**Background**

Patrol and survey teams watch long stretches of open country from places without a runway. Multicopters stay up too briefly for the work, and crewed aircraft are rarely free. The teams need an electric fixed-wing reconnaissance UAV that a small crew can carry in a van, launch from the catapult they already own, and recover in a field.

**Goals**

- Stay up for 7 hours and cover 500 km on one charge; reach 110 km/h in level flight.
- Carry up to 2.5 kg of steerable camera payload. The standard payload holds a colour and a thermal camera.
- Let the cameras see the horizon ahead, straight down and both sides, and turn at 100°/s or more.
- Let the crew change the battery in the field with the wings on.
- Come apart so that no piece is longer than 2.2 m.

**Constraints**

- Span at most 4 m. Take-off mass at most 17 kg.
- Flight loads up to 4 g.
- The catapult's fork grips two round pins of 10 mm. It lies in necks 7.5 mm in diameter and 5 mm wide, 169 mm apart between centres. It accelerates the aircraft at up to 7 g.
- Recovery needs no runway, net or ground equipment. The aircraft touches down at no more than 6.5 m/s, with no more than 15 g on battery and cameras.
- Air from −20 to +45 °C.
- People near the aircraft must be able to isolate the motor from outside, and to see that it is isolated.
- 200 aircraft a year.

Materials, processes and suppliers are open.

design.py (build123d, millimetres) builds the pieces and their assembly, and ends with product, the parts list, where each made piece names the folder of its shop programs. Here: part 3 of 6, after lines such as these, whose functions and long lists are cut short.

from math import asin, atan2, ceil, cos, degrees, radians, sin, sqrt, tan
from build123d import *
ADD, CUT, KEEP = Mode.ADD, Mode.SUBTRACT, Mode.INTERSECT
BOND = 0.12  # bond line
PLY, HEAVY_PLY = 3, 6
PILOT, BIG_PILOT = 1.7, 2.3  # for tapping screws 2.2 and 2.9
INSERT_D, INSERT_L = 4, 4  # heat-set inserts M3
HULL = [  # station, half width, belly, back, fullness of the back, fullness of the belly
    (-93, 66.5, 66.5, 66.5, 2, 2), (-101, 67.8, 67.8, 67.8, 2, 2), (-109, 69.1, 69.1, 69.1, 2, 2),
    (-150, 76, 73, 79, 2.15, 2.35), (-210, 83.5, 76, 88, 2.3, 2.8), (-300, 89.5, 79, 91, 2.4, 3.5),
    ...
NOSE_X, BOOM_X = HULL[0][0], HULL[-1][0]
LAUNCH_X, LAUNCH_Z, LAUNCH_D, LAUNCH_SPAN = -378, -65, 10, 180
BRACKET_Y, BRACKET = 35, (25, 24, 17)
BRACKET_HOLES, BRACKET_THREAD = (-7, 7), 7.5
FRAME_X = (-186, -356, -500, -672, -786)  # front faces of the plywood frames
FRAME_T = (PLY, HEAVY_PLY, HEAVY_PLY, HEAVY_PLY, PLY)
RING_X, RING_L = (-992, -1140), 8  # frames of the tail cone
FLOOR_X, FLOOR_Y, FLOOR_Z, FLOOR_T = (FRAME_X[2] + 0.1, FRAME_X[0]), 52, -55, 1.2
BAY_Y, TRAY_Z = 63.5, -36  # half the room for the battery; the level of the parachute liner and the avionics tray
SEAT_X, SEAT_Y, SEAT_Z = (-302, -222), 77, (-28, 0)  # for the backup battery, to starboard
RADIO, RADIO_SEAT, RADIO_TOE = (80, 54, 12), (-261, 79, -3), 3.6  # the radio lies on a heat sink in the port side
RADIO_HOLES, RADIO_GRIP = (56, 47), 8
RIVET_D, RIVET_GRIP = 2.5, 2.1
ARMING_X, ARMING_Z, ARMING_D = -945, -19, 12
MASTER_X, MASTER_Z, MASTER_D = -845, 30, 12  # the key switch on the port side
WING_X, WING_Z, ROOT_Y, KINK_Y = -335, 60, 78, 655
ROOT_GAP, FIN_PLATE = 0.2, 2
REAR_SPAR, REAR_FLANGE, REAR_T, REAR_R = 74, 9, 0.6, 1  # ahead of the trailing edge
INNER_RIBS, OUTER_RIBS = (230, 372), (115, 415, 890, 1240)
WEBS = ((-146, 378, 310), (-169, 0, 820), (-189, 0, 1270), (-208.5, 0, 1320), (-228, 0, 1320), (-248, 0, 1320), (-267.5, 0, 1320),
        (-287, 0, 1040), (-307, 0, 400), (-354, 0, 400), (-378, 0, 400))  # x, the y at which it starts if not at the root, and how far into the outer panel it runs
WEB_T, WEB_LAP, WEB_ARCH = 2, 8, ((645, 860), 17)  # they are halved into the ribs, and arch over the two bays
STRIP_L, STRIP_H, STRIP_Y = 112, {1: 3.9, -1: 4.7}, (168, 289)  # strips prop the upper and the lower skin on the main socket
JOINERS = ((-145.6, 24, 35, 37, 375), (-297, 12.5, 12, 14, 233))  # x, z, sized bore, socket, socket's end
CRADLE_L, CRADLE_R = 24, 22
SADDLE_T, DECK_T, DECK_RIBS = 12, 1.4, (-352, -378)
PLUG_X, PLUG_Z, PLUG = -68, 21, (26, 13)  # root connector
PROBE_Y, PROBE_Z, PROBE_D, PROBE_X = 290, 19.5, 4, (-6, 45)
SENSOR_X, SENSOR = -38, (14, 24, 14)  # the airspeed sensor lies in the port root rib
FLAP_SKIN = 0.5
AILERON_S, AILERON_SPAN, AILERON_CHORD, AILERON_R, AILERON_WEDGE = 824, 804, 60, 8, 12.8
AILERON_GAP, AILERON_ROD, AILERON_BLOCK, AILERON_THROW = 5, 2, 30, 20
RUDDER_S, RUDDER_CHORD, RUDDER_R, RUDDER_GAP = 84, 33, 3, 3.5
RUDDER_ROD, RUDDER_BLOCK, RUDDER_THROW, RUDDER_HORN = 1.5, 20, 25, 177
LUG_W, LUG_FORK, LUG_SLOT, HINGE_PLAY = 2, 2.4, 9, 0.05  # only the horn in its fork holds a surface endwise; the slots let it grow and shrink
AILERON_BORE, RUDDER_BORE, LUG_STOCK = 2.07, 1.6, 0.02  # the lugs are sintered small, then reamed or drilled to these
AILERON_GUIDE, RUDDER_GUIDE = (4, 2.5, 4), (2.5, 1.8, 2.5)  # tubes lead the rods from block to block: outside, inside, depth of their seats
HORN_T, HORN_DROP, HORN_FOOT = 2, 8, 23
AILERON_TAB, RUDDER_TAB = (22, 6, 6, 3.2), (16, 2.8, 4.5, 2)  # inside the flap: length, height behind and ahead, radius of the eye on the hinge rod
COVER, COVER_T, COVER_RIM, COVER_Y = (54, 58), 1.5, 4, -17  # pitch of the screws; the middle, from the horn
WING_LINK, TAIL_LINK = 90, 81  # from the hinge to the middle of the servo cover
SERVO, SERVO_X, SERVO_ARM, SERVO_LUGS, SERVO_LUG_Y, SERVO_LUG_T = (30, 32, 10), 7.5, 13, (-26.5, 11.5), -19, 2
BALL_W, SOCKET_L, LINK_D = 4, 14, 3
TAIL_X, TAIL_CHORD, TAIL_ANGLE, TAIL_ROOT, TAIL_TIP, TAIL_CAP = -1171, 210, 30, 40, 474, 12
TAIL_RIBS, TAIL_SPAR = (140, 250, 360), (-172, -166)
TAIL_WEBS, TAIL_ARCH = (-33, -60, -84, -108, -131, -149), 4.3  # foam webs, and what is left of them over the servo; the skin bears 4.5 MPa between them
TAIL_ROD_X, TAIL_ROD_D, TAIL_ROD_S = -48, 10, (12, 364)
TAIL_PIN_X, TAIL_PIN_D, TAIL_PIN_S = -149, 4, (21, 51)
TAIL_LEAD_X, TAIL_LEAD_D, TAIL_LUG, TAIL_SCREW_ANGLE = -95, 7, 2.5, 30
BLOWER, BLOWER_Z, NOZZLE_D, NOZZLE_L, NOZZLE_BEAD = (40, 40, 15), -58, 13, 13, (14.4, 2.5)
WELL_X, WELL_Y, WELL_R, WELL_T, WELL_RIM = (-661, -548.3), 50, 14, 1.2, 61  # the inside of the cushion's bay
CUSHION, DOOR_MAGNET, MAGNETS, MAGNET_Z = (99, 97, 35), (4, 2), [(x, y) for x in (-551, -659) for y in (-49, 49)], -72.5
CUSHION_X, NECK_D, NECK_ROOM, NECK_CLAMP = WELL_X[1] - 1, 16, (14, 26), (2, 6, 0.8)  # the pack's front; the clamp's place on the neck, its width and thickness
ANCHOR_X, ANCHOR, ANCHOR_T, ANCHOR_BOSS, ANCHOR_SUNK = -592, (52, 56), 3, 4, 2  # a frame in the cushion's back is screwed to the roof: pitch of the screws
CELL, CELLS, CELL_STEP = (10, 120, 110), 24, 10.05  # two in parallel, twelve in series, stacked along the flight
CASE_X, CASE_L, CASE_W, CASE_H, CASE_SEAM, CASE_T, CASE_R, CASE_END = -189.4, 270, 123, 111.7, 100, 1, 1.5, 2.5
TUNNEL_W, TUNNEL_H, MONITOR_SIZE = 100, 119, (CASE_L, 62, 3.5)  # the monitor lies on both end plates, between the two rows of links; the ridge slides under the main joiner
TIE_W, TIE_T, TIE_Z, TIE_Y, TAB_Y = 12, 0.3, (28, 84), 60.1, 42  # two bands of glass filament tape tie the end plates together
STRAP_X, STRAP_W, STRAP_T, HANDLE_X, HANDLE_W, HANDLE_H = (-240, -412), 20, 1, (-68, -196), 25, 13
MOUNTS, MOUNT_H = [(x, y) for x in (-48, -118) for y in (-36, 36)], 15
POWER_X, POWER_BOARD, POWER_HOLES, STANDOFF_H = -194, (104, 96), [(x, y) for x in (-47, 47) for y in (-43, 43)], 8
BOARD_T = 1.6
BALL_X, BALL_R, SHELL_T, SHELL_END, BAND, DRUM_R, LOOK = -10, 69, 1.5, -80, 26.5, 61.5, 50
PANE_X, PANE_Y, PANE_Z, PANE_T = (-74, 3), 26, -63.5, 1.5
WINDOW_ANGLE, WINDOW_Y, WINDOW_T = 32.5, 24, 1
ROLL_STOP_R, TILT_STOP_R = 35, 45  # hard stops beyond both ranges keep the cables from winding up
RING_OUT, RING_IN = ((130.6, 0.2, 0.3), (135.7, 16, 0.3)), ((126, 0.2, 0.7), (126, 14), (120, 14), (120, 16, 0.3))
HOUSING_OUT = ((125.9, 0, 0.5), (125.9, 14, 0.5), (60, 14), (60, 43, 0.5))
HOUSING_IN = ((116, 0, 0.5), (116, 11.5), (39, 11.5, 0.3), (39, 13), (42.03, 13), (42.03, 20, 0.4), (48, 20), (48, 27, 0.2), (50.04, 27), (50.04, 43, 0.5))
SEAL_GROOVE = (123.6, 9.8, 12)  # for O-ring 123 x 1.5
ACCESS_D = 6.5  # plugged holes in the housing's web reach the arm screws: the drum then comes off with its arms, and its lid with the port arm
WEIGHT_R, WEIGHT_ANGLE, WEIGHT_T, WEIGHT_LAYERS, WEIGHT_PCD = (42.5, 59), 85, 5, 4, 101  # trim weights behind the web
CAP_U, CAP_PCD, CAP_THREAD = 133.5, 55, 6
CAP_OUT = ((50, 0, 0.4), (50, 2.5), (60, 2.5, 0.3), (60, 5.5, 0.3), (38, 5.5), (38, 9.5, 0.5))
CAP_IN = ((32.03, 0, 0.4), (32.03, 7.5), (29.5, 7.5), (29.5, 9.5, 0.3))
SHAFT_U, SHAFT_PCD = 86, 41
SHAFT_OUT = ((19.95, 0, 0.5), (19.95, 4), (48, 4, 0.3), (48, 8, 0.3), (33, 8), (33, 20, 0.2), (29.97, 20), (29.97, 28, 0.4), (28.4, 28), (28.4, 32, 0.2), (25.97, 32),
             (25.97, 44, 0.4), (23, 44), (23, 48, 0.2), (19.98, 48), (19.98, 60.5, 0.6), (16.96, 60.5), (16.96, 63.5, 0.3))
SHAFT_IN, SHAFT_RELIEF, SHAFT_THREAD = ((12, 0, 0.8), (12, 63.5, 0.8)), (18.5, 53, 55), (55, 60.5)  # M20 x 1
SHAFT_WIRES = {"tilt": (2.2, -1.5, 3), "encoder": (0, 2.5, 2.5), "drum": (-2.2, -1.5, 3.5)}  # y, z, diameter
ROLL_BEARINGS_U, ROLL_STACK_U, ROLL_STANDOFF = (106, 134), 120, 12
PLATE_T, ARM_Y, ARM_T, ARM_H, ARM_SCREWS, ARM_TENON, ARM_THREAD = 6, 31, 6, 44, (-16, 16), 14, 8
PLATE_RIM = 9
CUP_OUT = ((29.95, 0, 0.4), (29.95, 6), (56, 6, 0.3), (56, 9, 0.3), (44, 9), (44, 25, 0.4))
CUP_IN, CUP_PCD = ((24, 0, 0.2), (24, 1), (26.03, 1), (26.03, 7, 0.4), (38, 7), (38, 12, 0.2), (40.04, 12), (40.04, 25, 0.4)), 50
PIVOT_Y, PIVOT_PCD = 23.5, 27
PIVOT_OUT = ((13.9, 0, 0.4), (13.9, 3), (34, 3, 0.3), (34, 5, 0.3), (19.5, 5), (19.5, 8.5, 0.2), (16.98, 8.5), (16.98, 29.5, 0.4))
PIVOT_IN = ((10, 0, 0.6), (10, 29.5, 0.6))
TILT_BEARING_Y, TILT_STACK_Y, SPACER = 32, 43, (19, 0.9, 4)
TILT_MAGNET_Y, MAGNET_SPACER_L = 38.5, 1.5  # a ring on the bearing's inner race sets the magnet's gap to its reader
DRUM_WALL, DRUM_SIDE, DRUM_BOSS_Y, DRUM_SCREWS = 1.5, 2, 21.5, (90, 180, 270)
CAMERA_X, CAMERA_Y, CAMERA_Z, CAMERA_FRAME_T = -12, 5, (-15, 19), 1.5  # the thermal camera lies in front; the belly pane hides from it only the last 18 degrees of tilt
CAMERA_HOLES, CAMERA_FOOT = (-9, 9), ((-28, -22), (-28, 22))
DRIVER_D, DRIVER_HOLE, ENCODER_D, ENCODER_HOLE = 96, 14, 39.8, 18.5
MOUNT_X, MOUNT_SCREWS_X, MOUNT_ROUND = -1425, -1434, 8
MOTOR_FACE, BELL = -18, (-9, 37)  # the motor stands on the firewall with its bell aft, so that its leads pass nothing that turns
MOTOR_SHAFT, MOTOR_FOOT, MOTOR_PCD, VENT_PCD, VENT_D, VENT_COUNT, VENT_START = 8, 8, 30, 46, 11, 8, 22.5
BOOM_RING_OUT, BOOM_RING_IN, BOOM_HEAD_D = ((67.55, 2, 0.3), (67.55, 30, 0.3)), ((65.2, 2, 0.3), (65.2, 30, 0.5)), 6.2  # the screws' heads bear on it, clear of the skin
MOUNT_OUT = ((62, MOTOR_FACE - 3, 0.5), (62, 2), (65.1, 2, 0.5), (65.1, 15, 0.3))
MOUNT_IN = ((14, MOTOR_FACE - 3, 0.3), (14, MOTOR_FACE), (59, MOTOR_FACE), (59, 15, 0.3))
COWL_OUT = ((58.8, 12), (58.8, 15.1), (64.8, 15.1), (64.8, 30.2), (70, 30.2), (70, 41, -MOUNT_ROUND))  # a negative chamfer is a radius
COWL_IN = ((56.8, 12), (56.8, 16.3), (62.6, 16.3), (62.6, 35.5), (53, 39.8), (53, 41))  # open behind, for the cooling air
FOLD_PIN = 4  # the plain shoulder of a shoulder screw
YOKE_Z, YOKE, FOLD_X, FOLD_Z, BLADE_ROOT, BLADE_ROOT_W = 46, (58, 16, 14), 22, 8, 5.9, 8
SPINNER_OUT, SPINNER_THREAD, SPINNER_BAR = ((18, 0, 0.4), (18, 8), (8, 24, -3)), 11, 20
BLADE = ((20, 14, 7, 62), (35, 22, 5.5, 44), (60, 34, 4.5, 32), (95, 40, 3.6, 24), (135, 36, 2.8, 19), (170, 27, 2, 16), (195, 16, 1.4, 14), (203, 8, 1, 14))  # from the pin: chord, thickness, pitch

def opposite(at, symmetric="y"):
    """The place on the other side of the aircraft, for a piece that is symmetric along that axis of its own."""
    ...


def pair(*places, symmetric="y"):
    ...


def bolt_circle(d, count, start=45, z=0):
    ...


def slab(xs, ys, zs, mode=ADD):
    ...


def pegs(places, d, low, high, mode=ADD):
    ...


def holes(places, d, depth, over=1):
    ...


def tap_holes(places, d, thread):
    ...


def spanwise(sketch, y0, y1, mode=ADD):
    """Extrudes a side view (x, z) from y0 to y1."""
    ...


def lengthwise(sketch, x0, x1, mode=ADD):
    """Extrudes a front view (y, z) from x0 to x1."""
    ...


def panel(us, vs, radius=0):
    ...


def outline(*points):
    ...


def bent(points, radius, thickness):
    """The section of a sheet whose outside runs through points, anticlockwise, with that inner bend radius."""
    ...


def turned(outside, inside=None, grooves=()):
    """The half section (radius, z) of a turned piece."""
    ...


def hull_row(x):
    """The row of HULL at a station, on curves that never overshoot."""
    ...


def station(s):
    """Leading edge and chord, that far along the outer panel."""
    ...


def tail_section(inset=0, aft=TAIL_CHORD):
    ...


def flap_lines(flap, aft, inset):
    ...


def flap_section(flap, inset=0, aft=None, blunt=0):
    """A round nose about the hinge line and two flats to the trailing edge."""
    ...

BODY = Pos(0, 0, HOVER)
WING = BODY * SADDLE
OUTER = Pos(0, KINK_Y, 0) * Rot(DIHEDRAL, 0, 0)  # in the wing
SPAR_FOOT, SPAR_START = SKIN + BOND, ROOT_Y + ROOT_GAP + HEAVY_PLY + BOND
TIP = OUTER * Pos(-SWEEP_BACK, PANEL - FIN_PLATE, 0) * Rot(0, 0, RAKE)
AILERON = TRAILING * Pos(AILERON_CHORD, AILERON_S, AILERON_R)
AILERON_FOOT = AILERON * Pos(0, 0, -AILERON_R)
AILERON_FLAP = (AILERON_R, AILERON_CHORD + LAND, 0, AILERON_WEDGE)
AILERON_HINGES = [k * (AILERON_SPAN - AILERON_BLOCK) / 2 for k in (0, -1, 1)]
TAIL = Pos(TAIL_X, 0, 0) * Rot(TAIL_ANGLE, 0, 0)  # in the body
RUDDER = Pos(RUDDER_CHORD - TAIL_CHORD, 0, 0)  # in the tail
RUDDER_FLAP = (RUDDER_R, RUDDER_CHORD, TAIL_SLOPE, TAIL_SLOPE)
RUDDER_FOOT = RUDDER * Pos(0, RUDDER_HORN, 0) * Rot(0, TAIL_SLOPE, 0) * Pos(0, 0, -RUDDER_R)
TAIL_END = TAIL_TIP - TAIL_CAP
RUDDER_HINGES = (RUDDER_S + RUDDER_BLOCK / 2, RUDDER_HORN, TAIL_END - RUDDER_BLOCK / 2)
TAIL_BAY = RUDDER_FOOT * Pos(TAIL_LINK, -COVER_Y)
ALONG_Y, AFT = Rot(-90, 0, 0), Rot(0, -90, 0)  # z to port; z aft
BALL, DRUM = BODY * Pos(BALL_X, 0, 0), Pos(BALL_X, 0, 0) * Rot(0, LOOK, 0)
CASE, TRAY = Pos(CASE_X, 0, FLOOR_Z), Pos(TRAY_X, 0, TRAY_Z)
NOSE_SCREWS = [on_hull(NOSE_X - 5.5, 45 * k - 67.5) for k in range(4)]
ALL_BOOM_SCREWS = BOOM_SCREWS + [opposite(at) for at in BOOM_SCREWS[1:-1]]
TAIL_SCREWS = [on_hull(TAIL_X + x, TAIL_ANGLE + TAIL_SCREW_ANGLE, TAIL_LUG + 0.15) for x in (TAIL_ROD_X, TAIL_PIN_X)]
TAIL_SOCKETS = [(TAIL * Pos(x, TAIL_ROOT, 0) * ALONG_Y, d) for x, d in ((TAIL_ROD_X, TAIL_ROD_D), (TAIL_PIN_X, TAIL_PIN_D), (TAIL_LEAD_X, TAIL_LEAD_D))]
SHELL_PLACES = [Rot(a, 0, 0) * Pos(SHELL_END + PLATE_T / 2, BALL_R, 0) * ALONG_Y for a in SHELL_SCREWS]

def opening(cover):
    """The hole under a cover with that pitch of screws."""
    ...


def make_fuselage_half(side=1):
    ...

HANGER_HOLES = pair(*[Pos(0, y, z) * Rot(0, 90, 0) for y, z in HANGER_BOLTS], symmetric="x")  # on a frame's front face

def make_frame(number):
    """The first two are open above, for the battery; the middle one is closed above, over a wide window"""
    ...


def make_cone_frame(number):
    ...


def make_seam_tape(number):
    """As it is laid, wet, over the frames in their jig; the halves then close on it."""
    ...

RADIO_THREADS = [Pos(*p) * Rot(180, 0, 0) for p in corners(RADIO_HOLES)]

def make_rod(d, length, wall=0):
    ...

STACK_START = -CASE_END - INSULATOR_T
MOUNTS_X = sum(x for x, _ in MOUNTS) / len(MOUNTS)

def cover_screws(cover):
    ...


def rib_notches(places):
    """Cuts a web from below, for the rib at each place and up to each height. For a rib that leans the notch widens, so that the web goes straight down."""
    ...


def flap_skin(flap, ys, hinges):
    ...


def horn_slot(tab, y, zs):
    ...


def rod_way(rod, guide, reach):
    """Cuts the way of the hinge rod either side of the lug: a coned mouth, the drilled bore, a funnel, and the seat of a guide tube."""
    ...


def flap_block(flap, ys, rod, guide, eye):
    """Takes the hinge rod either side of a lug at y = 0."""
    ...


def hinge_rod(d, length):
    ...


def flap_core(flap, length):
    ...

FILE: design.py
def hinge_lug(reach, eye, bore, pad):
    """A fork; the horn's eye lies between its cheeks."""
    with BuildPart() as lug:
        for way in (-1, 1):
            ys = sorted((way * LUG_FORK / 2, way * (LUG_FORK / 2 + LUG_W)))
            pegs([ALONG_Y], 2 * eye, *ys)
            slab((0, reach), ys, (-eye * 0.55, eye * 0.55))
        slab((reach - 1.2, reach), (-9, 9), (-pad / 2, pad / 2))
        pegs([ALONG_Y], bore - LUG_STOCK, -LUG_SLOT, LUG_SLOT, CUT)
    return lug.part


def make_aileron_skin():
    with BuildPart() as skin:
        add(flap_skin(AILERON_FLAP, (-AILERON_SPAN / 2, AILERON_SPAN / 2), AILERON_HINGES))
        horn_slot(AILERON_TAB, 0, (-AILERON_R - 1, 0))
    return skin.part


def make_aileron_block():
    with BuildPart() as block:
        add(flap_block(AILERON_FLAP, (-AILERON_BLOCK / 2, AILERON_BLOCK / 2), AILERON_ROD, AILERON_GUIDE, 4))
        horn_slot(AILERON_TAB, 0, (-AILERON_R, AILERON_TAB[1] + 0.1 - AILERON_R))
        pocket = outline(*[(-x, flap_lines(AILERON_FLAP, x, FLAP_SKIN + 1.3)[k]) for x, k in ((6.5, 0), (6.5, 1), (42, 1), (42, 0))])
        for way in (-1, 1):
            spanwise(pocket, *sorted((way * 2.6, way * AILERON_BLOCK)), CUT)
    return block.part


AILERON_CORE = AILERON_HINGES[2] - AILERON_BLOCK - 0.4


def make_aileron_core():
    return flap_core(AILERON_FLAP, AILERON_CORE)


def make_aileron_rod():
    return hinge_rod(AILERON_ROD, AILERON_SPAN)


def make_aileron_lug():
    return hinge_lug(REAR_SPAR - AILERON_CHORD - 0.1, 4, AILERON_BORE, 11)


def horn(hinge, rod, tab):
    """The hinge rod passes through its eye, and its tab is bonded in the block, so the bond has a long lever and cannot be peeled."""
    long, rear, front, eye = tab
    with BuildSketch() as view:
        with Locations((0, -HORN_DROP)):
            Circle(3.5)
        with Locations((0, hinge)):
            Circle(eye)
        add(outline((-HORN_FOOT, -0.1), (-HORN_FOOT, -1.6), (-1.2, -HORN_DROP - 3.2), (1.5, 3 - HORN_DROP), (1, 0), (0.7 * eye, hinge),
                    (-eye / 2, front), (-long, rear), (-long, -0.1)))
    with BuildPart() as blade:
        spanwise(view.sketch, -HORN_T / 2, HORN_T / 2)
        pegs([Pos(0, 0, -HORN_DROP) * ALONG_Y], 2, -HORN_T, HORN_T, CUT)
        pegs([Pos(0, 0, hinge) * ALONG_Y], rod + HINGE_PLAY, -HORN_T, HORN_T, CUT)
    return blade.part


def make_horn():
    return horn(AILERON_R, AILERON_ROD, AILERON_TAB)


def make_rudder_horn():
    return horn(RUDDER_R, RUDDER_ROD, RUDDER_TAB)


def make_rudder_skin():
    with BuildPart() as skin:
        add(flap_skin(RUDDER_FLAP, (RUDDER_S, TAIL_END), RUDDER_HINGES))
        horn_slot(RUDDER_TAB, RUDDER_HORN, (-10, 10))
    return skin.part


def make_rudder_block():
    with BuildPart() as block:
        add(flap_block(RUDDER_FLAP, (-RUDDER_BLOCK / 2, RUDDER_BLOCK / 2), RUDDER_ROD, RUDDER_GUIDE, 2))
        horn_slot(RUDDER_TAB, 0, (-10, 10))
    return block.part


def make_rudder_tip():
    start = RUDDER_BLOCK / 2 + 0.1
    with BuildPart() as cap:
        spanwise(flap_section(RUDDER_FLAP), start, start + TAIL_CAP)
        extrude(panel((-RUDDER_CHORD, 30), (-20, start + TAIL_CAP), TAIL_CAP - 2), 10, both=True, mode=KEEP)
    with BuildPart() as tip:
        add(flap_block(RUDDER_FLAP, (-RUDDER_BLOCK / 2, start), RUDDER_ROD, RUDDER_GUIDE, 2))
        add(cap.part)
        rod_way(RUDDER_ROD, RUDDER_GUIDE, RUDDER_BLOCK / 2)
    return tip.part


RUDDER_CORES = [(a + RUDDER_BLOCK / 2 + 0.2, b - RUDDER_BLOCK / 2 - 0.2) for a, b in zip(RUDDER_HINGES, RUDDER_HINGES[1:])]


def make_rudder_core(number):
    return flap_core(RUDDER_FLAP, RUDDER_CORES[number][1] - RUDDER_CORES[number][0])


def make_rudder_rod():
    return hinge_rod(RUDDER_ROD, TAIL_TIP - RUDDER_S)


def make_rudder_lug():
    return hinge_lug(TAIL_SPAR[0] - RUDDER.position.X - 0.1, 2, RUDDER_BORE, 4.5)


TAIL_SKIN_S, TAIL_FIXED = TAIL_ROOT + 3, TAIL_CHORD - RUDDER_CHORD - RUDDER_GAP


def make_tail_skin(side=1):
    """One sheet, bent hot round the leading edge."""
    with BuildPart() as skin:
        spanwise(tail_section(), TAIL_SKIN_S, TAIL_END)
        spanwise(tail_section(FLAP_SKIN, TAIL_CHORD + 0.2), TAIL_SKIN_S, TAIL_END, CUT)
        slab((-TAIL_CHORD - 1, -TAIL_FIXED), (RUDDER_S - 1, TAIL_TIP), (-20, 20), CUT)
        extrude(TAIL_BAY * opening(COVER), 2, both=True, mode=CUT)
        holes([TAIL_BAY * screw for screw in cover_screws(COVER)], 2.5, 4)
        if side < 0:
            mirror(about=Plane.XZ, mode=Mode.REPLACE)
    return skin.part

def make_tail_rib():
    with BuildPart() as rib:
        spanwise(tail_section(FLAP_SKIN + BOND, -TAIL_SPAR[1] - 0.12), -PLY / 2, PLY / 2)
        pegs([Pos(TAIL_ROD_X, 0, 0) * ALONG_Y], TAIL_ROD_D + 0.15, -PLY, PLY, CUT)
        pegs([Pos(TAIL_LEAD_X, 0, 0) * ALONG_Y], TAIL_LEAD_D + 1, -PLY, PLY, CUT)
        for x in TAIL_WEBS:
            slab((x - WEB_T / 2 - 0.1, x + WEB_T / 2 + 0.1), (-PLY, PLY), (-0.1, 20), CUT)
    return rib.part


def make_tail_web(number):
    """Halved into the three ribs; two of them arch over the servo and locate its frame."""
    x, bay = TAIL_WEBS[number], TAIL_BAY.position
    inside = tail_section(FLAP_SKIN + BOND)
    half = min(inside.intersect(Edge.make_line((x + way * WEB_T / 2, 0), (x + way * WEB_T / 2, 20))).edge().length for way in (-1, 1))
    with BuildPart() as web:
        slab((-WEB_T / 2, WEB_T / 2), (TAIL_SPAR_S[0] + 0.2, TAIL_END - TAIL_PLUG - 0.2), (-half, half))
        rib_notches([(Pos(0, s, 0), 0.1) for s in TAIL_RIBS])
        if abs(x - bay.X) < COVER[0] / 2 + 5:
            lengthwise(panel((bay.Y - COVER[1] / 2 - 5.1, bay.Y + COVER[1] / 2 + 5.1), (-20, half - TAIL_ARCH), 3), -WEB_T, WEB_T, CUT)
    return web.part


def tail_spar_outline():
    return [(x, flap_lines(RUDDER_FLAP, RUDDER.position.X - x, FLAP_SKIN + BOND)[k]) for x, k in zip((TAIL_SPAR[1], TAIL_SPAR[1], TAIL_SPAR[0], TAIL_SPAR[0]), (0, 1, 1, 0))]


TAIL_PLUG = 8  # how far the root and the tip reach into the skin
TAIL_SPAR_S = (TAIL_SKIN_S + TAIL_PLUG + 0.1, TAIL_END - 0.1)


def make_tail_spar():
    with BuildPart() as spar:
        spanwise(outline(*tail_spar_outline()), *TAIL_SPAR_S)
    return spar.part


def tail_plug(y0, y1, aft=-TAIL_SPAR[1] - 0.2):
    spanwise(tail_section(FLAP_SKIN + BOND, aft), y0, y1)
    spanwise(tail_section(FLAP_SKIN + 1.5, -TAIL_SPAR[1] - 3), y0, y1, CUT)


def make_tail_root(side=1):
    """Two lugs lie on the boom above the panel, and are screwed to its frames"""
    face = TAIL_SKIN_S - 0.1
    with BuildPart() as root:
        for x in (TAIL_ROD_X, TAIL_PIN_X):
            radii = [hull_row(TAIL_X + x + way * 6)[0] + 0.15 for way in (1, -1)]
            with BuildSketch() as view:
                add(outline((x + 6, radii[0]), (x + 6, radii[0] + TAIL_LUG), (x - 6, radii[1] + TAIL_LUG), (x - 6, radii[1])))
            revolve(view.sketch.rotate(Axis.X, -6), Axis.X, TAIL_SCREW_ANGLE + 14)
            slab((x - 6, x + 6), (radii[0] + 0.4, face), (-9, 9) if x == TAIL_ROD_X else (-5, 5))
        spanwise(tail_section(), TAIL_ROOT + 1.2, face)
        tail_plug(face, face + TAIL_PLUG, TAIL_CHORD - 8)
        for at, d in TAIL_SOCKETS:
            pegs([TAIL.inverse() * at], d + 3, 2, face + TAIL_PLUG - TAIL_ROOT)
            pegs([TAIL.inverse() * at], d + 0.15, -10, 20, CUT)
        holes([TAIL.inverse() * at for at in TAIL_SCREWS], 3.2, 4)
        if side < 0:
            mirror(about=Plane.XZ, mode=Mode.REPLACE)
    return root.part


def make_tail_tip():
    def section(y, back, thin):
        across = Matrix([[1 - back / TAIL_FIXED, 0, 0, -back], [0, thin, 0, 0], [0, 0, 1, 0]])
        return Plane.XZ.offset(-y).location * tail_section(0, TAIL_FIXED).outer_wire().transform_geometry(across)
    with BuildPart() as tip:
        add(Solid.make_loft([section(*row) for row in ((0.1, 0, 1), (5, 1.2, 0.92), (9, 4.5, 0.7), (TAIL_CAP, 13, 0.3))]))
        tail_plug(-TAIL_PLUG, 0.1)
        spanwise(tail_section(FLAP_SKIN + 2.5, -TAIL_SPAR[1] - 14), -1, 5, CUT)
    return tip.part


# ---------------------------------------------------------------- turret
def spun(outside, inside=None, grooves=()):
    revolve(turned(outside, inside, grooves), Axis.Z)


NOSE = AFT * Pos(0, 0, -NOSE_X)
NOSE_HOLES = [NOSE.inverse() * at for at in pair(*NOSE_SCREWS)]
ARM_HOLES = [(way * (ARM_Y + ARM_T / 2), z) for way in (1, -1) for z in ARM_SCREWS]
PLATE_X = SHELL_END + PLATE_T
CAP_THREADS = bolt_circle(CAP_PCD, 4, z=HOUSING_OUT[-1][1])
ROLL_STOP, HOUSING_WEB = Pos(0, -ROLL_STOP_R, HOUSING_IN[1][1]) * Rot(180, 0, 0), HOUSING_OUT[1][1] - HOUSING_IN[1][1]
ACCESS_HOLES = [Pos(z, y, HOUSING_OUT[1][1]) for y, z in ARM_HOLES]
WEIGHT_HOLES = bolt_circle(WEIGHT_PCD, 4, z=HOUSING_OUT[1][1])


def make_nose_ring():
    with BuildPart() as ring:
        spun(RING_OUT, RING_IN)
        holes(NOSE_HOLES, 3.4, 7)
    return ring.part


def make_roll_housing():
    """Its rim is the spigot that goes into the nose."""
    with BuildPart() as housing:
        spun(HOUSING_OUT, HOUSING_IN, [SEAL_GROOVE])
        holes(NOSE_HOLES, 3, 12)
        holes([ROLL_STOP], 3.2, HOUSING_WEB + 1)
        holes(ACCESS_HOLES, ACCESS_D, HOUSING_WEB + 1)
        holes(WEIGHT_HOLES, 4.5, HOUSING_WEB + 1)
        tap_holes(CAP_THREADS, 2.5, CAP_THREAD)
    return housing.part


def make_trim_weight():
    """The airframe balances with its rated 2.5 kg on the nose; a lighter turret is made up with these. Each pair moves the balance 3.5 forward."""
    with BuildPart() as weight:
        extrude(sector(*WEIGHT_R, WEIGHT_ANGLE), WEIGHT_T)
        holes(bolt_circle(WEIGHT_PCD, 4, z=WEIGHT_T), 4.5, WEIGHT_T + 1)
    return weight.part


CAP_LEAD, CAP_LEAD_D = Pos(0, 21.5, 0), 4.5  # the motor's wires


def make_roll_cap():
    with BuildPart() as cap:
        spun(CAP_OUT, CAP_IN)
        pegs(bolt_circle(CAP_PCD, 4), 2.7, -1, 7, CUT)
        pegs([CAP_LEAD], CAP_LEAD_D, -1, 7, CUT)
    return cap.part


def make_roll_shaft():
    with BuildPart() as shaft:
        spun(SHAFT_OUT, SHAFT_IN, [SHAFT_RELIEF])
        pegs(bolt_circle(SHAFT_PCD, 4), 2.7, 3, 9, CUT)
    return shaft.part


SHAFT_HOLES = [Pos(-PLATE_T, 0, 0) * AFT * at for at in bolt_circle(SHAFT_PCD, 4)]
ARM_CLEARANCE = [Pos(0, y, z) * Rot(0, 90, 0) for y, z in ARM_HOLES]
CUP_HOLES, ARM_END_HOLES = [ALONG_Y * at for at in bolt_circle(CUP_PCD, 4, z=ARM_T / 2)], [Pos(PLATE_X, 0, z) * AFT for z in ARM_SCREWS]
PLATE_HOLES = [Pos(-PLATE_X, 0, 0) * at * Pos(0, 0, -SHELL_T) for at in pair(*SHELL_PLACES)]


def make_yoke_plate():
    rim = BALL_R - SHELL_T - 0.15
    with BuildSketch() as view:
        Circle(rim)
        add(panel((-100, 100), (-100, PANE_Z + 3.2)), mode=CUT)
        with BuildSketch(mode=CUT) as windows:
            Circle(rim - PLATE_RIM)
            add(panel((-100, 100), (-100, PANE_Z + 10)), mode=CUT)
            add(panel((-ARM_Y - ARM_T - 6, ARM_Y + ARM_T + 6), (-24, 24)), mode=CUT)
            for way in (-1, 1):
                add(panel(sorted((way * ARM_Y, way * (ARM_Y + ARM_T))), (-100, 100)), mode=CUT)
        Circle(SHAFT_OUT[0][0] / 2 + 0.1, mode=CUT)
        for way in (-1, 1):
            with Locations((way * (ARM_Y + ARM_T / 2), 0)):
                Rectangle(ARM_T + 0.2, ARM_TENON + 0.2, mode=CUT)
    with BuildPart() as plate:
        lengthwise(view.sketch, -PLATE_T, 0)
        holes(SHAFT_HOLES, 2.5, PLATE_T + 1)
        holes(ARM_CLEARANCE, 3.4, PLATE_T + 1)
        holes(PLATE_HOLES, 2.5, PLATE_RIM + 1)
    return plate.part


def make_yoke_arm(side=1):
    """The port arm's tenon runs on through the plate, and meets the stop screw in the housing."""
    end = NOSE_X - BALL_X - HOUSING_IN[1][1] + 0.8 if side > 0 else PLATE_X - PLATE_T + 1
    with BuildSketch() as view:
        Circle(CUP_OUT[2][0] / 2 + 1)
        add(panel((PLATE_X, 0), (-ARM_H / 2, ARM_H / 2)))
        add(panel((end, PLATE_X), (-ARM_TENON / 2, ARM_TENON / 2)))
        Circle(CUP_OUT[0][0] / 2 + 0.1, mode=CUT)
        add(panel((PLATE_X + 10, -33), (-11, 11), 6), mode=CUT)
    with BuildPart() as arm:
        spanwise(view.sketch, -ARM_T / 2, ARM_T / 2)
        holes(CUP_HOLES, 2.5, ARM_T + 1)
        tap_holes(ARM_END_HOLES, 3, ARM_THREAD)
    return arm.part


def make_tilt_cup():
    """Holds a tilt bearing, and the stator or the encoder."""
    with BuildPart() as cup:
        spun(CUP_OUT, CUP_IN)
        pegs(bolt_circle(CUP_PCD, 4), 2.7, 5, 10, CUT)
    return cup.part


def make_tilt_pivot():
    with BuildPart() as pivot:
        spun(PIVOT_OUT, PIVOT_IN)
        pegs(bolt_circle(PIVOT_PCD, 4), 2.4, 2, 6, CUT)
    return pivot.part


def make_rotor_spacer():
    return make_rod(SPACER[0], SPACER[2], SPACER[1])


def make_magnet_spacer():
    return make_rod(SPACER[0], MAGNET_SPACER_L, SPACER[1])


def make_turret_shell(side=1):
    def capsule(radius, end):
        with BuildSketch() as view:
            with BuildLine():
                RadiusArc((radius, 0), (0, radius), -radius)
                Polyline((0, radius), (end, radius), (end, 0), (radius, 0))
            make_face()
        return revolve(view.sketch, Axis.X, mode=Mode.PRIVATE)
    with BuildPart() as room:
        add(capsule(BALL_R - SHELL_T, SHELL_END - 1))
        slab((-100, 100), (-100, 100), (-100, PANE_Z + 3), CUT)
    with BuildPart() as shell:
        add(capsule(BALL_R, SHELL_END))
        add(room.part, mode=CUT)
        slab((-100, 100), (0.1, 100), (PANE_Z, 100), KEEP)
        pegs([ALONG_Y], 2 * DRUM_R + 1.6, -1, BAND + 0.8, CUT)
        spanwise(outline((-18, 0), (-18, 80), (80, 80), (80, -80), (PANE_X[1] + 0.2, -80), (PANE_X[1] + 0.2, 0)), -1, BAND + 0.8, CUT)
        slab((PANE_X[0] - 0.2, 10), (-1, PANE_Y + 0.1), (-80, PANE_Z + PANE_T + 0.1), CUT)
        slab((PANE_X[0] + 5, 0), (-1, PANE_Y - 4), (-80, -50), CUT)
        holes(SHELL_PLACES, 2.7, 3)
        if side < 0:
            mirror(about=Plane.XZ, mode=Mode.REPLACE)
    return shell.part


def make_belly_pane():
    """Flat optical glass, so that the camera sees sharply through it and while its edge crosses the lens."""
    with BuildPart() as pane:
        extrude(panel(PANE_X, (-PANE_Y, PANE_Y)), PANE_T)
    return pane.part


def sector(inner, outer, angle):
    with BuildSketch() as view:
        Circle(outer)
        Circle(inner, mode=CUT)
        add(outline((0, 0), *[(100, way * 100 * tan(radians(angle))) for way in (-1, 1)]), mode=KEEP)
    return view.sketch


PIVOTS = pair(Pos(0, PIVOT_Y, 0) * ALONG_Y)  # in the drum
PIVOT_SCREWS = [at * screw for at in PIVOTS for screw in bolt_circle(PIVOT_PCD, 4, z=PIVOT_OUT[3][1])]
DRUM_LID_SCREWS = [Rot(0, a, 0) * Pos(DRUM_R - 6, BAND, 0) * ALONG_Y for a in DRUM_SCREWS]
FOOT_SCREWS = [Pos(x, CAMERA_FRAME_T - DRUM_BOSS_Y, z) * ALONG_Y for x, z in CAMERA_FOOT]
CAMERA_SCREWS = [Pos(CAMERA_X - CAMERA_FRAME_T, CAMERA_Y + y, z) * AFT for z in CAMERA_Z for y in CAMERA_HOLES]
# Each camera looks through a flat, dark-coated window of its own, let into the curved one: glass for colour, germanium for heat
LENS_AXES, LENS_WINDOWS, LENS_X = [Pos(0, CAMERA_Y, z) * Rot(0, 90, 0) for z in CAMERA_Z], (26, 20), (51.7, 53.7)


def pivot_seat(way):
    pegs([ALONG_Y], 34, *sorted((way * DRUM_BOSS_Y, way * BAND)))
    pegs([ALONG_Y], PIVOT_OUT[0][0] + 0.2, *sorted((way * 15, way * 30)), CUT)
    holes([at for at in PIVOT_SCREWS if at.position.Y * way > 0], PILOT, 8)


def make_drum():
    with BuildPart() as drum:
        pegs([ALONG_Y], 2 * DRUM_R, -BAND, BAND)
        pegs([ALONG_Y], 2 * (DRUM_R - DRUM_WALL), DRUM_SIDE - BAND, BAND, CUT)
        spanwise(sector(DRUM_R - 2.5, DRUM_R - 1, WINDOW_ANGLE + 2), DRUM_SIDE - BAND, BAND - DRUM_SIDE)
        spanwise(sector(50, 70, WINDOW_ANGLE - 2.5), 3 - WINDOW_Y, WINDOW_Y - 3, CUT)
        slab((LENS_X[0] - 1.3, LENS_X[0] + 0.3), (CAMERA_Y - 10, CAMERA_Y + 10), (-32, 32))  # a bridge across the opening carries the seats of the cameras' windows
        for axis, d in zip(LENS_AXES, LENS_WINDOWS):
            pegs([axis], d + 3, LENS_X[0] - 1.3, DRUM_R)
            pegs([axis], d + 0.3, LENS_X[0] - 0.1, 70, CUT)
            pegs([axis], d - 2.5, 45, 70, CUT)
        spanwise(sector(DRUM_R - WINDOW_T - 0.1, 72, WINDOW_ANGLE + 0.2), -WINDOW_Y - 0.15, WINDOW_Y + 0.15, CUT)
        pegs([Rot(0, -LOOK, 0) * Pos(TILT_STOP_R, 0, 0) * ALONG_Y], 6, -ARM_Y - 4, -BAND)  # meets the starboard arm
        pegs([at * Pos(0.8, 0, 0) for at in DRUM_LID_SCREWS], 8.5, -DRUM_SIDE - 7, -DRUM_SIDE)
        holes(DRUM_LID_SCREWS, PILOT, 10)
        pegs(FOOT_SCREWS, 6.5, -6, -CAMERA_FRAME_T)
        holes(FOOT_SCREWS, PILOT, 7)
        pivot_seat(-1)
    return drum.part


def make_drum_lid():
    with BuildPart() as lid:
        pegs([ALONG_Y], 2 * (DRUM_R - DRUM_WALL) - 0.4, BAND - DRUM_SIDE, BAND)
        holes(DRUM_LID_SCREWS, 2.5, 3)
        pivot_seat(1)
    return lid.part


def make_drum_window():
    with BuildPart() as window:
        spanwise(sector(DRUM_R - WINDOW_T, DRUM_R, WINDOW_ANGLE), -WINDOW_Y, WINDOW_Y)
        for axis, d in zip(LENS_AXES, LENS_WINDOWS):
            pegs([axis], d + 0.3, 40, 70, CUT)
    return window.part


def make_camera_frame():
    with BuildPart() as frame:
        extrude(bent([(-34, -DRUM_BOSS_Y), (CAMERA_X, -DRUM_BOSS_Y), (CAMERA_X, 20)], CAMERA_FRAME_T, CAMERA_FRAME_T), 34, both=True)
        holes(FOOT_SCREWS, 2.5, 3)
        holes(CAMERA_SCREWS, 2.7, 3)
    return frame.part


def make_driver_board():
    with BuildPart() as board:
        pegs([Location()], DRIVER_D, 0, BOARD_T)
        holes([Pos(0, 0, BOARD_T)], DRIVER_HOLE, 2)
        holes(bolt_circle(CAP_PCD, 4, z=BOARD_T), 2.7, 2)
    return board.part


def make_encoder_board():
    with BuildPart() as board:
        pegs([Location()], ENCODER_D, 0, BOARD_T)
        holes([Pos(0, 0, BOARD_T)], ENCODER_HOLE, 2)
    return board.part


# ---------------------------------------------------------------- propulsion
MOUNT = Pos(MOUNT_X, 0, 0) * AFT
BOOM_SEATS = [at * Pos(0, 0, BOOM_RING_OUT[0][0] / 2 - HULL[-1][1] - 0.05) for at in ALL_BOOM_SCREWS]
MOUNT_HOLES = [MOUNT.inverse() * at for at in BOOM_SEATS]
FIREWALL = Pos(0, 0, MOUNT_OUT[0][1]) * Rot(180, 0, 0)
MOTOR_HOLES, VENTS = [FIREWALL * at for at in bolt_circle(MOTOR_PCD, 4)], [FIREWALL * at for at in bolt_circle(VENT_PCD, VENT_COUNT, VENT_START)]
LEAD_VENT = VENTS[3]
BLADE_PLACES = [Rot(0, 0, a) * Pos(FOLD_X, 0, YOKE_Z + FOLD_Z) for a in (0, 180)]  # on the hub
YOKE_SLOT = (FOLD_X - BLADE_ROOT - 0.05, BLADE_ROOT_W + 0.2, FOLD_Z - BLADE_ROOT - 0.05)  # inner end, width, floor
FOLD_HOLES, YOKE_SCREW = [Pos(way * FOLD_X, YOKE[1] / 2, FOLD_Z) * ALONG_Y for way in (-1, 1)], Pos(0, YOKE[1] / 2, YOKE[2] / 2) * ALONG_Y


def make_boom_ring():
    with BuildPart() as ring:
        spun(BOOM_RING_OUT, BOOM_RING_IN)
        holes(MOUNT_HOLES, 3.2, 3)
    return ring.part


def make_motor_mount():
    with BuildPart() as mount:
        spun(MOUNT_OUT, MOUNT_IN)
        holes(MOUNT_HOLES, 3, 6)
        holes(MOTOR_HOLES, 4.5, 4)
        holes(VENTS, VENT_D, 4)
    return mount.part


def make_motor_cowl():
    with BuildPart() as cowl:
        spun(COWL_OUT, COWL_IN)
    return cowl.part


def make_prop_yoke():
    """The floor of each fork stops its blade spread, the fork's end stops it folded."""
    long, wide, high = YOKE
    with BuildPart() as yoke:
        slab((-long / 2, long / 2), (-wide / 2, wide / 2), (0, high))
        for angle in (0, 180):
            extrude(Rot(0, 0, angle) * Pos(0, 0, YOKE_SLOT[2]) * panel((YOKE_SLOT[0], long), (-YOKE_SLOT[1] / 2, YOKE_SLOT[1] / 2), 1.6), high, mode=CUT)
        holes([Pos(0, 0, high)], MOTOR_SHAFT + 0.05, high + 1)
        holes(FOLD_HOLES, FOLD_PIN + 0.05, wide + 1)
        holes([YOKE_SCREW], 4, wide / 2)
    return yoke.part


def make_spinner():
    with BuildPart() as spinner:
        spun(SPINNER_OUT)
        tap_holes([Rot(180, 0, 0)], MOTOR_SHAFT, SPINNER_THREAD)
        pegs([Pos(0, 0, SPINNER_BAR) * ALONG_Y], 2.5, -10, 10, CUT)  # for a tommy bar
    return spinner.part


# ---------------------------------------------------------------- bought parts
HEADS = {("cap", 2): (3.8, 2), ("cap", 2.5): (4.5, 2.5), ("cap", 3): (5.5, 3), ("cap", 4): (7, 4), ("button", 2.5): (4.7, 1.4), ("button", 3): (5.7, 1.65),
         ("button", 4): (7.6, 2.2), ("tapping", 2.2): (4.2, 1.83), ("tapping", 2.9): (5.5, 2.41)}


def hexagon(across, z0, z1, mode=ADD):
    with BuildSketch(Plane.XY.offset(z0)) as view:
        RegularPolygon(across / 2, 6, major_radius=False)
    extrude(view.sketch, z1 - z0, mode=mode)


def make_screw(kind, d, length):
    wide, high = HEADS[kind, d]
    shank = ((0.5, -length), (d, 0.8 * d - length)) if kind == "tapping" else ((d, -length, 0.1 * d),)
    with BuildPart() as screw:
        spun((*shank, (d, 0), (wide, 0), (wide, high, 0.1 * d if kind == "cap" else -0.75 * high)))
        if kind == "tapping":
            for angle in (0, 90):
                with Locations(Pos(0, 0, high) * Rot(0, 0, angle)):
                    Box(0.55 * wide, 0.5, high, mode=CUT)
        else:
            hexagon(0.7 * d, 0.4 * high, high, CUT)
    return screw.part


def make_set_screw(d, length):
    with BuildPart() as screw:
        spun(((d, -length, 0.15 * d), (d, 0, 0.08 * d)))
        hexagon(d / 2, -length / 2, 0, CUT)
    return screw.part


def make_nut(d, across, high):
    with BuildPart() as nut:
        hexagon(across, 0, high)
        holes([Pos(0, 0, high)], d, high + 1)
    return nut.part


def make_shaft_nut():
    with BuildPart() as nut:
        hexagon(24, 0.5, 4)
        pegs([Location()], 23.4, 0, 0.5)
        holes([Pos(0, 0, 4)], 20, 5)
    return nut.part


def make_ring(outside, inside, z0, z1, edge=()):
    with BuildPart() as ring:
        spun(((outside, z0, *edge), (outside, z1, *edge)), ((inside, z0, *edge), (inside, z1, *edge)))
    return ring.part


def make_rivet():
    with BuildPart() as rivet:
        with BuildSketch(Plane.XZ):
            with BuildLine():
                Polyline((2.2, 0), (RIVET_D / 2, 0), (RIVET_D / 2, -RIVET_GRIP), (2.2, -RIVET_GRIP))
                RadiusArc((2.2, -RIVET_GRIP), (0, -RIVET_GRIP - 1.5), 2.37)
                Line((0, -RIVET_GRIP - 1.5), (0, 1.5))
                RadiusArc((0, 1.5), (2.2, 0), 2.37)
            make_face()
        revolve(axis=Axis.Z)
    return rivet.part


def make_shoulder_screw():
    with BuildPart() as screw:
        spun(((3, -YOKE[1] - 7, 0.3), (3, -YOKE[1]), (FOLD_PIN, -YOKE[1]), (FOLD_PIN, 0), (7, 0), (7, 3, 0.3)))
        hexagon(2, 1.5, 3, CUT)
    return screw.part


def make_standoff():
    with BuildPart() as standoff:
        hexagon(5, 0, ROLL_STANDOFF)
        pegs([Location()], 2.5, -6, 0)
        holes([Pos(0, 0, ROLL_STANDOFF)], 2.5, 6)
    return standoff.part


def make_seal():
    with BuildPart() as seal:
        Torus((123 + 1.5) / 2, 0.75)
    return seal.part


CLIP_LOOP = Pos(0, -7.5, -7.2)


def make_cable_clip():
    with BuildPart() as clip:
        pegs([Location()], 6, -RIVET_GRIP, 0.8 - RIVET_GRIP)
        loop = [CLIP_LOOP * Rot(0, 90, 0)]
        lengthwise(outline((-2.3, -1.4), (-7, -3), (-6, -3.6), (-2.3, -RIVET_GRIP)), -1.8, 1.8)
        pegs(loop, 9.2, -3, 3)
        pegs(loop, 7.6, -4, 4, CUT)
        holes([Location()], RIVET_D + 0.1, RIVET_GRIP + 0.1)
    return clip.part


def make_unit(long, wide, high, radius=2):
    """A boxed or potted unit that stands on z = 0."""
    with BuildPart() as unit:
        Box(long, wide, high, align=(Align.CENTER, Align.CENTER, Align.MIN))
        fillet(unit.edges().filter_by(Axis.Z), radius)
    return unit.part


def make_soft_pack(long, wide, high, radius):
    with BuildPart() as pack:
        Box(long, wide, high, align=(Align.CENTER, Align.CENTER, Align.MIN))
        fillet(pack.edges(), radius)
    return pack.part


def make_strap():
    """As it lies round the battery and the floor."""
    half = [(FLOOR_Y, -FLOOR_T - 0.05), (CASE_W / 2 + 0.05, 0), (CASE_W / 2 + 0.05, CASE_H), (TUNNEL_W / 2, TUNNEL_H + STRAP_T + 0.1)]
    inside = outline(*half, *[(-y, z) for y, z in half[::-1]])
    with BuildSketch() as view:
        add(inside)
        offset(amount=STRAP_T)
        add(inside, mode=CUT)
    with BuildPart() as strap:
        lengthwise(view.sketch, -STRAP_W / 2, STRAP_W / 2)
    return strap.part


def make_tie_band():
    """As it lies round the end plates and the stack."""
    inside = panel((-CASE_L - 0.02, 0.02), (-TIE_Y, TIE_Y))
    with BuildSketch() as view:
        add(inside)
        offset(amount=TIE_T)
        add(inside, mode=CUT)
    with BuildPart() as band:
        extrude(view.sketch, TIE_W / 2, both=True)
    return band.part


def make_radio():
    """Its base lies on z = 0."""
    with BuildPart() as radio:
        add(Pos(0, 0, -RADIO[2]) * make_unit(*RADIO))
        pegs(RADIO_THREADS, 2.7, -1, RADIO[2], CUT)
        pegs(RADIO_THREADS, 5, RADIO_GRIP, RADIO[2], CUT)
    return radio.part


def make_access_plug():
    with BuildPart() as plug:
        spun(((ACCESS_D + 0.2, -HOUSING_WEB, 0.4), (ACCESS_D + 0.2, 0), (ACCESS_D + 2, 0), (ACCESS_D + 2, 1.5, 0.4)))
    return plug.part


def make_battery_handle():
    """Webbing that runs down both end walls and stands in a loop over the pack's centre of gravity."""
    (front, rear), top, foot = HANDLE_X, TUNNEL_H + 0.05, TIE_Z[1] + TIE_W / 2 + 1
    inside = outline((0.05, 0), (0.05, top), (front, top), (front - 22, top + HANDLE_H), (rear + 22, top + HANDLE_H), (rear, top), (-CASE_L - 0.05, top), (-CASE_L - 0.05, 0))
    with BuildSketch() as view:
        add(inside)
        offset(amount=STRAP_T)
        add(inside, mode=CUT)
        add(panel((-CASE_L - 5, 5), (-5, foot)), mode=CUT)
    with BuildPart() as handle:
        spanwise(view.sketch, -HANDLE_W / 2, HANDLE_W / 2)
    return handle.part


def make_stator(outside, gap, length, rim):
    """Laminations 8 long from z = 0, with the end windings on both sides."""
    tall = (length - 8) / 2
    with BuildPart() as stator:
        spun(((outside - 2 * rim, -tall, 1), (outside - 2 * rim, 0), (outside, 0, 0.3), (outside, 8, 0.3), (outside - 2 * rim, 8), (outside - 2 * rim, 8 + tall, 1)),
             ((gap + 2.6, -tall, 1), (gap + 2.6, 0), (gap, 0), (gap, 8), (gap + 2.6, 8), (gap + 2.6, 8 + tall, 1)))
        with Locations((0, 0, 4)):
            with PolarLocations(gap / 2, 12):
                Box(2.4, 1.2, 8, mode=CUT)
    return stator.part


def make_camera(wide, high, long, lens, reach):
    with BuildPart() as camera:
        lengthwise(panel((-wide / 2, wide / 2), (-high / 2, high / 2), 2), 0, long)
        pegs([Rot(0, 90, 0)], lens, long, reach)
        holes([Pos(reach, 0, 0) * Rot(0, 90, 0)], lens - 4, 1.5)
        holes([Pos(0, y, 0) * AFT for y in CAMERA_HOLES], 2.5, 6)
    return camera.part


def make_shaft_seal():
    with BuildPart() as seal:
        pegs([AFT], SHAFT_IN[0][0] + 0.5, 0, 8)
        for y, z, d in SHAFT_WIRES.values():
            pegs([Pos(0, y, z) * AFT], d, -1, 9, CUT)
    return seal.part


def make_blower():
    """Its inlet lies over the cushion port; the beaded spigot reaches through the bay's wall into the cushion's neck."""
    long, wide, high = BLOWER
    bead, land = NOZZLE_BEAD
    with BuildPart() as blower:
        extrude(panel((0, long), (-wide / 2, wide / 2), 4), high / 2, both=True)
        revolve(AFT * turned(((NOZZLE_D, 0), (NOZZLE_D, NOZZLE_L - land), (bead, NOZZLE_L - land + 0.7), (NOZZLE_D - 0.6, NOZZLE_L))), Axis.X)
        holes([Pos(long / 2, 0, high / 2)], 16, high - 3)
        pegs([AFT], NOZZLE_D - 2, -long / 2, NOZZLE_L, CUT)
    return blower.part


def make_cushion():
    """As it is packed, with its neck laid forward in a fold. The origin is in the neck's mouth."""
    long, wide, high = CUSHION
    top = TRAY_Z - ANCHOR_BOSS - ANCHOR_T - 0.05 - BLOWER_Z
    with BuildPart() as cushion:
        add(Pos(-long / 2, 0, top - high) * make_soft_pack(*CUSHION, WELL_R))
        slab((-NECK_ROOM[0], 1), (-NECK_ROOM[1] / 2, NECK_ROOM[1] / 2), (-high, high), CUT)
        pegs([AFT], NECK_D, 0, NECK_ROOM[0] + 1)
        pegs([AFT], NOZZLE_D, -1, 2 * NECK_ROOM[0], CUT)
    return cushion.part


def make_neck_clamp():
    start, wide, thick = NECK_CLAMP
    with BuildPart() as clamp:
        pegs([Location()], NECK_D + 2 * thick, start, start + wide)
        for way in (-1, 1):
            slab((-NECK_D / 2 - 5, 0), (way * 3, way * (3 + thick)), (start + 1, start + wide - 1))
        pegs([Location()], NECK_D - 0.3, 0, start + wide + 1, CUT)
    return clamp.part


def make_servo_case():
    """The origin is on the shaft, in the outer face of the arm."""
    long, tall, thick = SERVO
    with BuildPart() as case:
        extrude(Pos(0, 0, -thick / 2) * panel((7.5 - long, 7.5), (-4.2 - tall, -4.2), 1.5), thick)
        extrude(panel((SERVO_LUGS[0] - 3, SERVO_LUGS[1] + 3), (SERVO_LUG_Y - 3.5, SERVO_LUG_Y + 3.5), 2.5), SERVO_LUG_T / 2, both=True)
        holes([Pos(x, SERVO_LUG_Y, SERVO_LUG_T / 2) for x in SERVO_LUGS], 2.4, SERVO_LUG_T + 1)
        holes([ALONG_Y], 5.06, 12.1)
    return case.part


def make_servo_output():
    with BuildSketch() as view:
        add(outline((3.5, 0), (2.5, -SERVO_ARM), (-2.5, -SERVO_ARM), (-3.5, 0)))
        with Locations((0, -SERVO_ARM)):
            Circle(2.5)
    with BuildPart() as output:
        spanwise(view.sketch, -HORN_T, 0)
        pegs([ALONG_Y], 7, -4.1, 0)
        pegs([ALONG_Y], 5, -12, 0)
        holes([Pos(0, 0, -SERVO_ARM) * ALONG_Y], 2, 3)
    return output.part


def make_link_ball():
    with BuildPart() as ball:
        Sphere(2.4)
        slab((-3, 3), (-BALL_W / 2, BALL_W / 2), (-3, 3), KEEP)
        pegs([ALONG_Y], 3.2, -BALL_W / 2, BALL_W / 2)
        pegs([ALONG_Y], 2.05, -3, 3, CUT)
    return ball.part


def make_link_socket():
    with BuildPart() as socket:
        pegs([ALONG_Y], 6.4, -1.4, 1.4)
        pegs([AFT], 3.6, 2.6, 6)
        pegs([AFT], LINK_D + 2, 5, SOCKET_L)
        Sphere(2.45, mode=CUT)
        holes([AFT * Pos(0, 0, SOCKET_L)], LINK_D, 8.5)
    return socket.part


def make_tee_nut(d, barrel, long, flange, thick):
    """The flange lies on z = 0; the barrel goes down into the wood."""
    with BuildPart() as nut:
        spun(((barrel, -long, 0.2), (barrel, 0), (flange, 0), (flange, thick)), ((d, -long), (d, thick)))
    return nut.part


def make_root_connector(male):
    """y = 0 is the face where the wing meets the saddle."""
    size = lambda less: panel(*[(less - v / 2, v / 2 - less) for v in PLUG], 1.5)
    with BuildPart() as connector:
        if male:
            spanwise(size(0), ROOT_GAP, 13)
            spanwise(size(1.6), -6, ROOT_GAP)
            chamfer(connector.edges().group_by(Axis.Y)[0], 1.2)
        else:
            spanwise(size(0), -SADDLE_T, 0)
            spanwise(size(1.5), -6.3, 0, CUT)
            chamfer(connector.faces().sort_by(Axis.Y)[-1].inner_wires()[0].edges(), 0.6)
    return connector.part


def make_arming_socket():
    with BuildPart() as socket:
        spun(((ARMING_D, -14), (ARMING_D, 0), (17, 0), (17, 3), (13, 7)), ((8, -14), (8, 7)))
        pegs([Location()], 8, -14, -6)
    return socket.part


def make_arming_plug():
    with BuildPart() as plug:
        spun(((8, -6, 0.5), (8, 7), (11, 7), (11, 18, -2.5)))
    return plug.part


def make_master_switch():
    with BuildPart() as switch:
        spun(((MASTER_D, -24), (MASTER_D, 0), (16, 0), (16, 2.5, 1)))
        slab((-3, 3), (-0.7, 0.7), (-6, 3), CUT)
    return switch.part


def make_lamp(d=14):
    with BuildPart() as lamp:
        spun(((d, 0), (d, 4.5, -4)))
    return lamp.part


MOTOR_THREADS = [at * Pos(0, 0, MOUNT_OUT[0][1] - MOTOR_FACE) for at in MOTOR_HOLES]


def make_motor_stator():
    """The leads leave its foot forward; air passes through the slots between the windings."""
    foot, core = MOTOR_FACE + MOTOR_FOOT, (BELL[0] + 5, BELL[1] - 7)
    with BuildPart() as stator:
        spun(((38, MOTOR_FACE, 1), (38, foot), (20, foot), (20, core[0]), (41, core[0]), (41, core[1])), ((8.06, MOTOR_FACE), (8.06, core[1])))
        pegs([LEAD_VENT], VENT_D - 0.5, -9, -3.1)
        holes(MOTOR_THREADS, 4, MOTOR_FOOT + 1)
        pegs(bolt_circle(33, 12), 4, core[0] - 1, core[1] + 1, CUT)
    return stator.part


SHAFT_END = YOKE_Z + YOKE[2] + 9

def make_motor_rotor():
    with BuildPart() as rotor:
        spun(((8, MOTOR_FACE + 1), (8, BELL[1] - 5), (42, BELL[1] - 5), (42, BELL[0]), (50, BELL[0]), (50, BELL[1], 2), (12, BELL[1]), (12, YOKE_Z), (8, YOKE_Z), (8, SHAFT_END, 0.7)))
        pegs(bolt_circle(28, 6), 10, BELL[1] - 6, BELL[1] + 1, CUT)
        slab((-5, 5), (3.5, 5), (YOKE_Z + 3, YOKE_Z + 11), CUT)
    return rotor.part


def make_blade():
    """The origin is on its pin; x runs out to the tip, z aft."""
    with BuildPart() as root:
        pegs([ALONG_Y], 2 * BLADE_ROOT, -BLADE_ROOT_W / 2, BLADE_ROOT_W / 2)
        slab((0, BLADE[0][0] + 1), (-BLADE_ROOT_W / 2, BLADE_ROOT_W / 2), (-BLADE_ROOT, BLADE_ROOT))
        chamfer([e for e in root.edges() if abs(e.center().Y) > 3.9 and e.center().X < BLADE[0][0]], 1.2)
    with BuildPart() as blade:
        for x, chord, thick, pitch in BLADE:
            with BuildSketch(Plane.YZ.offset(x)):
                Ellipse(chord / 2, thick / 2, rotation=-pitch)
        loft()
        add(root.part)
        pegs([ALONG_Y], FOLD_PIN + 0.1, -10, 10, CUT)
    return blade.part


# ---------------------------------------------------------------- the aircraft
FLIP, EDGE_BREAK = Rot(180, 0, 0), (0.3,)
FIN = WING * TIP * Pos(0, FIN_PLATE / 2, 0)
PANEL_RIBS = [WING * OUTER * Pos(station(s)[0], s, 0) for s in OUTER_RIBS]
WEB_PLACES = [pair(WING * Pos(x, 0, 0), symmetric="x") for x, *_ in WEBS]
STRIP_PLACES = {way: pair(*[WING * Pos(JOINERS[0][0], y, JOINERS[0][1] + way * (JOINERS[0][3] + high + 0.2) / 2) for y in STRIP_Y]) for way, high in STRIP_H.items()}
TAIL_WEB_PLACES = [pair(BODY * TAIL * Pos(x, 0, 0), symmetric="x") for x in TAIL_WEBS]
FLAP, FIN_AT, RUDDER_AT = WING * AILERON, BODY * TAIL, BODY * TAIL * RUDDER
LINKS = [*zip(pair(WING * AILERON_FOOT), (1, -1), [WING_LINK] * 2), *zip(pair(BODY * TAIL * RUDDER_FOOT), (-1, 1), [TAIL_LINK] * 2)]  # place, hand, reach
LINK_Y = HORN_T / 2 + BALL_W / 2
LINK_RODS = {WING_LINK: 85, TAIL_LINK: 75}
POWER = BODY * TRAY * Pos(POWER_X, 0, STANDOFF_H)
AUTOPILOT = BODY * TRAY * Pos(MOUNTS_X, 0, FLOOR_T + MOUNT_H)
CUPS = pair(BALL * Pos(0, ARM_Y, 0) * ALONG_Y)
TILT_AXIS, ROLL_AXIS = BALL * ALONG_Y, BODY * AFT
DRIVER_U = CAP_U + CAP_OUT[3][1] + ROLL_STANDOFF
CELL_X = [STACK_START - CELL_STEP * (k + 0.5) for k in range(CELLS)]
BACKUP, WASHER_T = (62, 24, 13), 0.8
SEAT = Pos(sum(SEAT_X) / 2, 0.1 - SEAT_Y, sum(SEAT_Z) / 2) * Rot(-90, 0, 0)  # z looks inboard
SENSOR_AT = Pos(SENSOR_X, ROOT_Y + ROOT_GAP + SENSOR[1] / 2, PROBE_Z - SENSOR[2] / 2)
HANGER_SCREWS = [*[BODY * Pos(FRAME_X[1], 0, 0) * at for at in HANGER_HOLES], *[BODY * Pos(FRAME_X[2] - FRAME_T[2], 0, 0) * Rot(0, 0, 180) * at for at in HANGER_HOLES]]
TAIL_PLUG_S = (30, 51)
CRADLE_Y = (SPAR_START + CRADLE_L / 2, INNER_RIBS[1] - PLY / 2 - BOND - CRADLE_L / 2)
BRACKET_PLACES = pair(*[BODY * Pos(FRAME_X[1], BRACKET_Y + y, LAUNCH_Z) * Rot(0, 90, 0) for y in BRACKET_HOLES])


def at_links(*places, symmetric="y", links=LINKS):
    """Places in each linkage, given for a cover on the negative side of the horn; a place may depend on the linkage's reach."""
    local = lambda at, reach: at(reach) if callable(at) else at
    return [link * (local(at, reach) if hand > 0 else opposite(local(at, reach), symmetric)) for link, hand, reach in links for at in places]


def on_cover(at):
    return lambda reach: Pos(reach, COVER_Y) * at


def link_eyes(at=Location(), rear=Location()):
    return lambda reach: Pos(reach + SERVO_X, LINK_Y, -HORN_DROP) * at, Pos(0, LINK_Y, -HORN_DROP) * rear * at


COVER_PLACES = at_links(on_cover(Location()))

if __name__ == "__main__":
    rivet, clip, cell, insert = make_rivet(), make_cable_clip(), make_soft_pack(*CELL, 1.5), make_ring(INSERT_D, 3, -INSERT_L, 0)
    m2x6, m25x6, m25x10, m25x8, m3x12, m3x16 = (make_screw("cap", *size) for size in ((2, 6), (2.5, 6), (2.5, 10), (2.5, 8), (3, 12), (3, 16)))
    dome25x5, dome25x8, dome3x5, dome3x6, dome3x8, dome3x10, dome4x10 = (make_screw("button", *size) for size in ((2.5, 5), (2.5, 8), (3, 5), (3, 6), (3, 8), (3, 10), (4, 10)))
    tapper, big_tapper = (make_screw("tapping", *size) for size in ((2.2, 6.5), (2.9, 9.5)))
    servo_case, servo_output, link_ball, link_socket = make_servo_case(), make_servo_output(), make_link_ball(), make_link_socket()
    aileron_block, aileron_lug, rudder_block, rudder_lug, tail_rib = make_aileron_block(), make_aileron_lug(), make_rudder_block(), make_rudder_lug(), make_tail_rib()
    assembly = Compound(children=[
        BODY * make_fuselage_half(1),  # Port fuselage half-1
        BODY * make_fuselage_half(-1),  # Starboard fuselage half-1
        BODY * Pos(FRAME_X[0], 0, 0) * make_frame(0),  # Nose frame-1
        BODY * Pos(FRAME_X[1], 0, 0) * make_frame(1),  # Front wing frame-1
        BODY * Pos(FRAME_X[2], 0, 0) * make_frame(2),  # Middle frame-1
        BODY * Pos(FRAME_X[3], 0, 0) * make_frame(3),  # Rear wing frame-1
        BODY * Pos(FRAME_X[4], 0, 0) * make_frame(4),  # Avionics frame-1
        BODY * Pos(RING_X[0], 0, 0) * make_cone_frame(0),  # Front cone frame-1
        BODY * Pos(RING_X[1], 0, 0) * make_cone_frame(1),  # Rear cone frame-1
        BODY * make_seam_tape(0),  # Front spine tape-1
        BODY * make_seam_tape(1),  # Rear spine tape-1
        BODY * make_seam_tape(2),  # Front keel tape-1
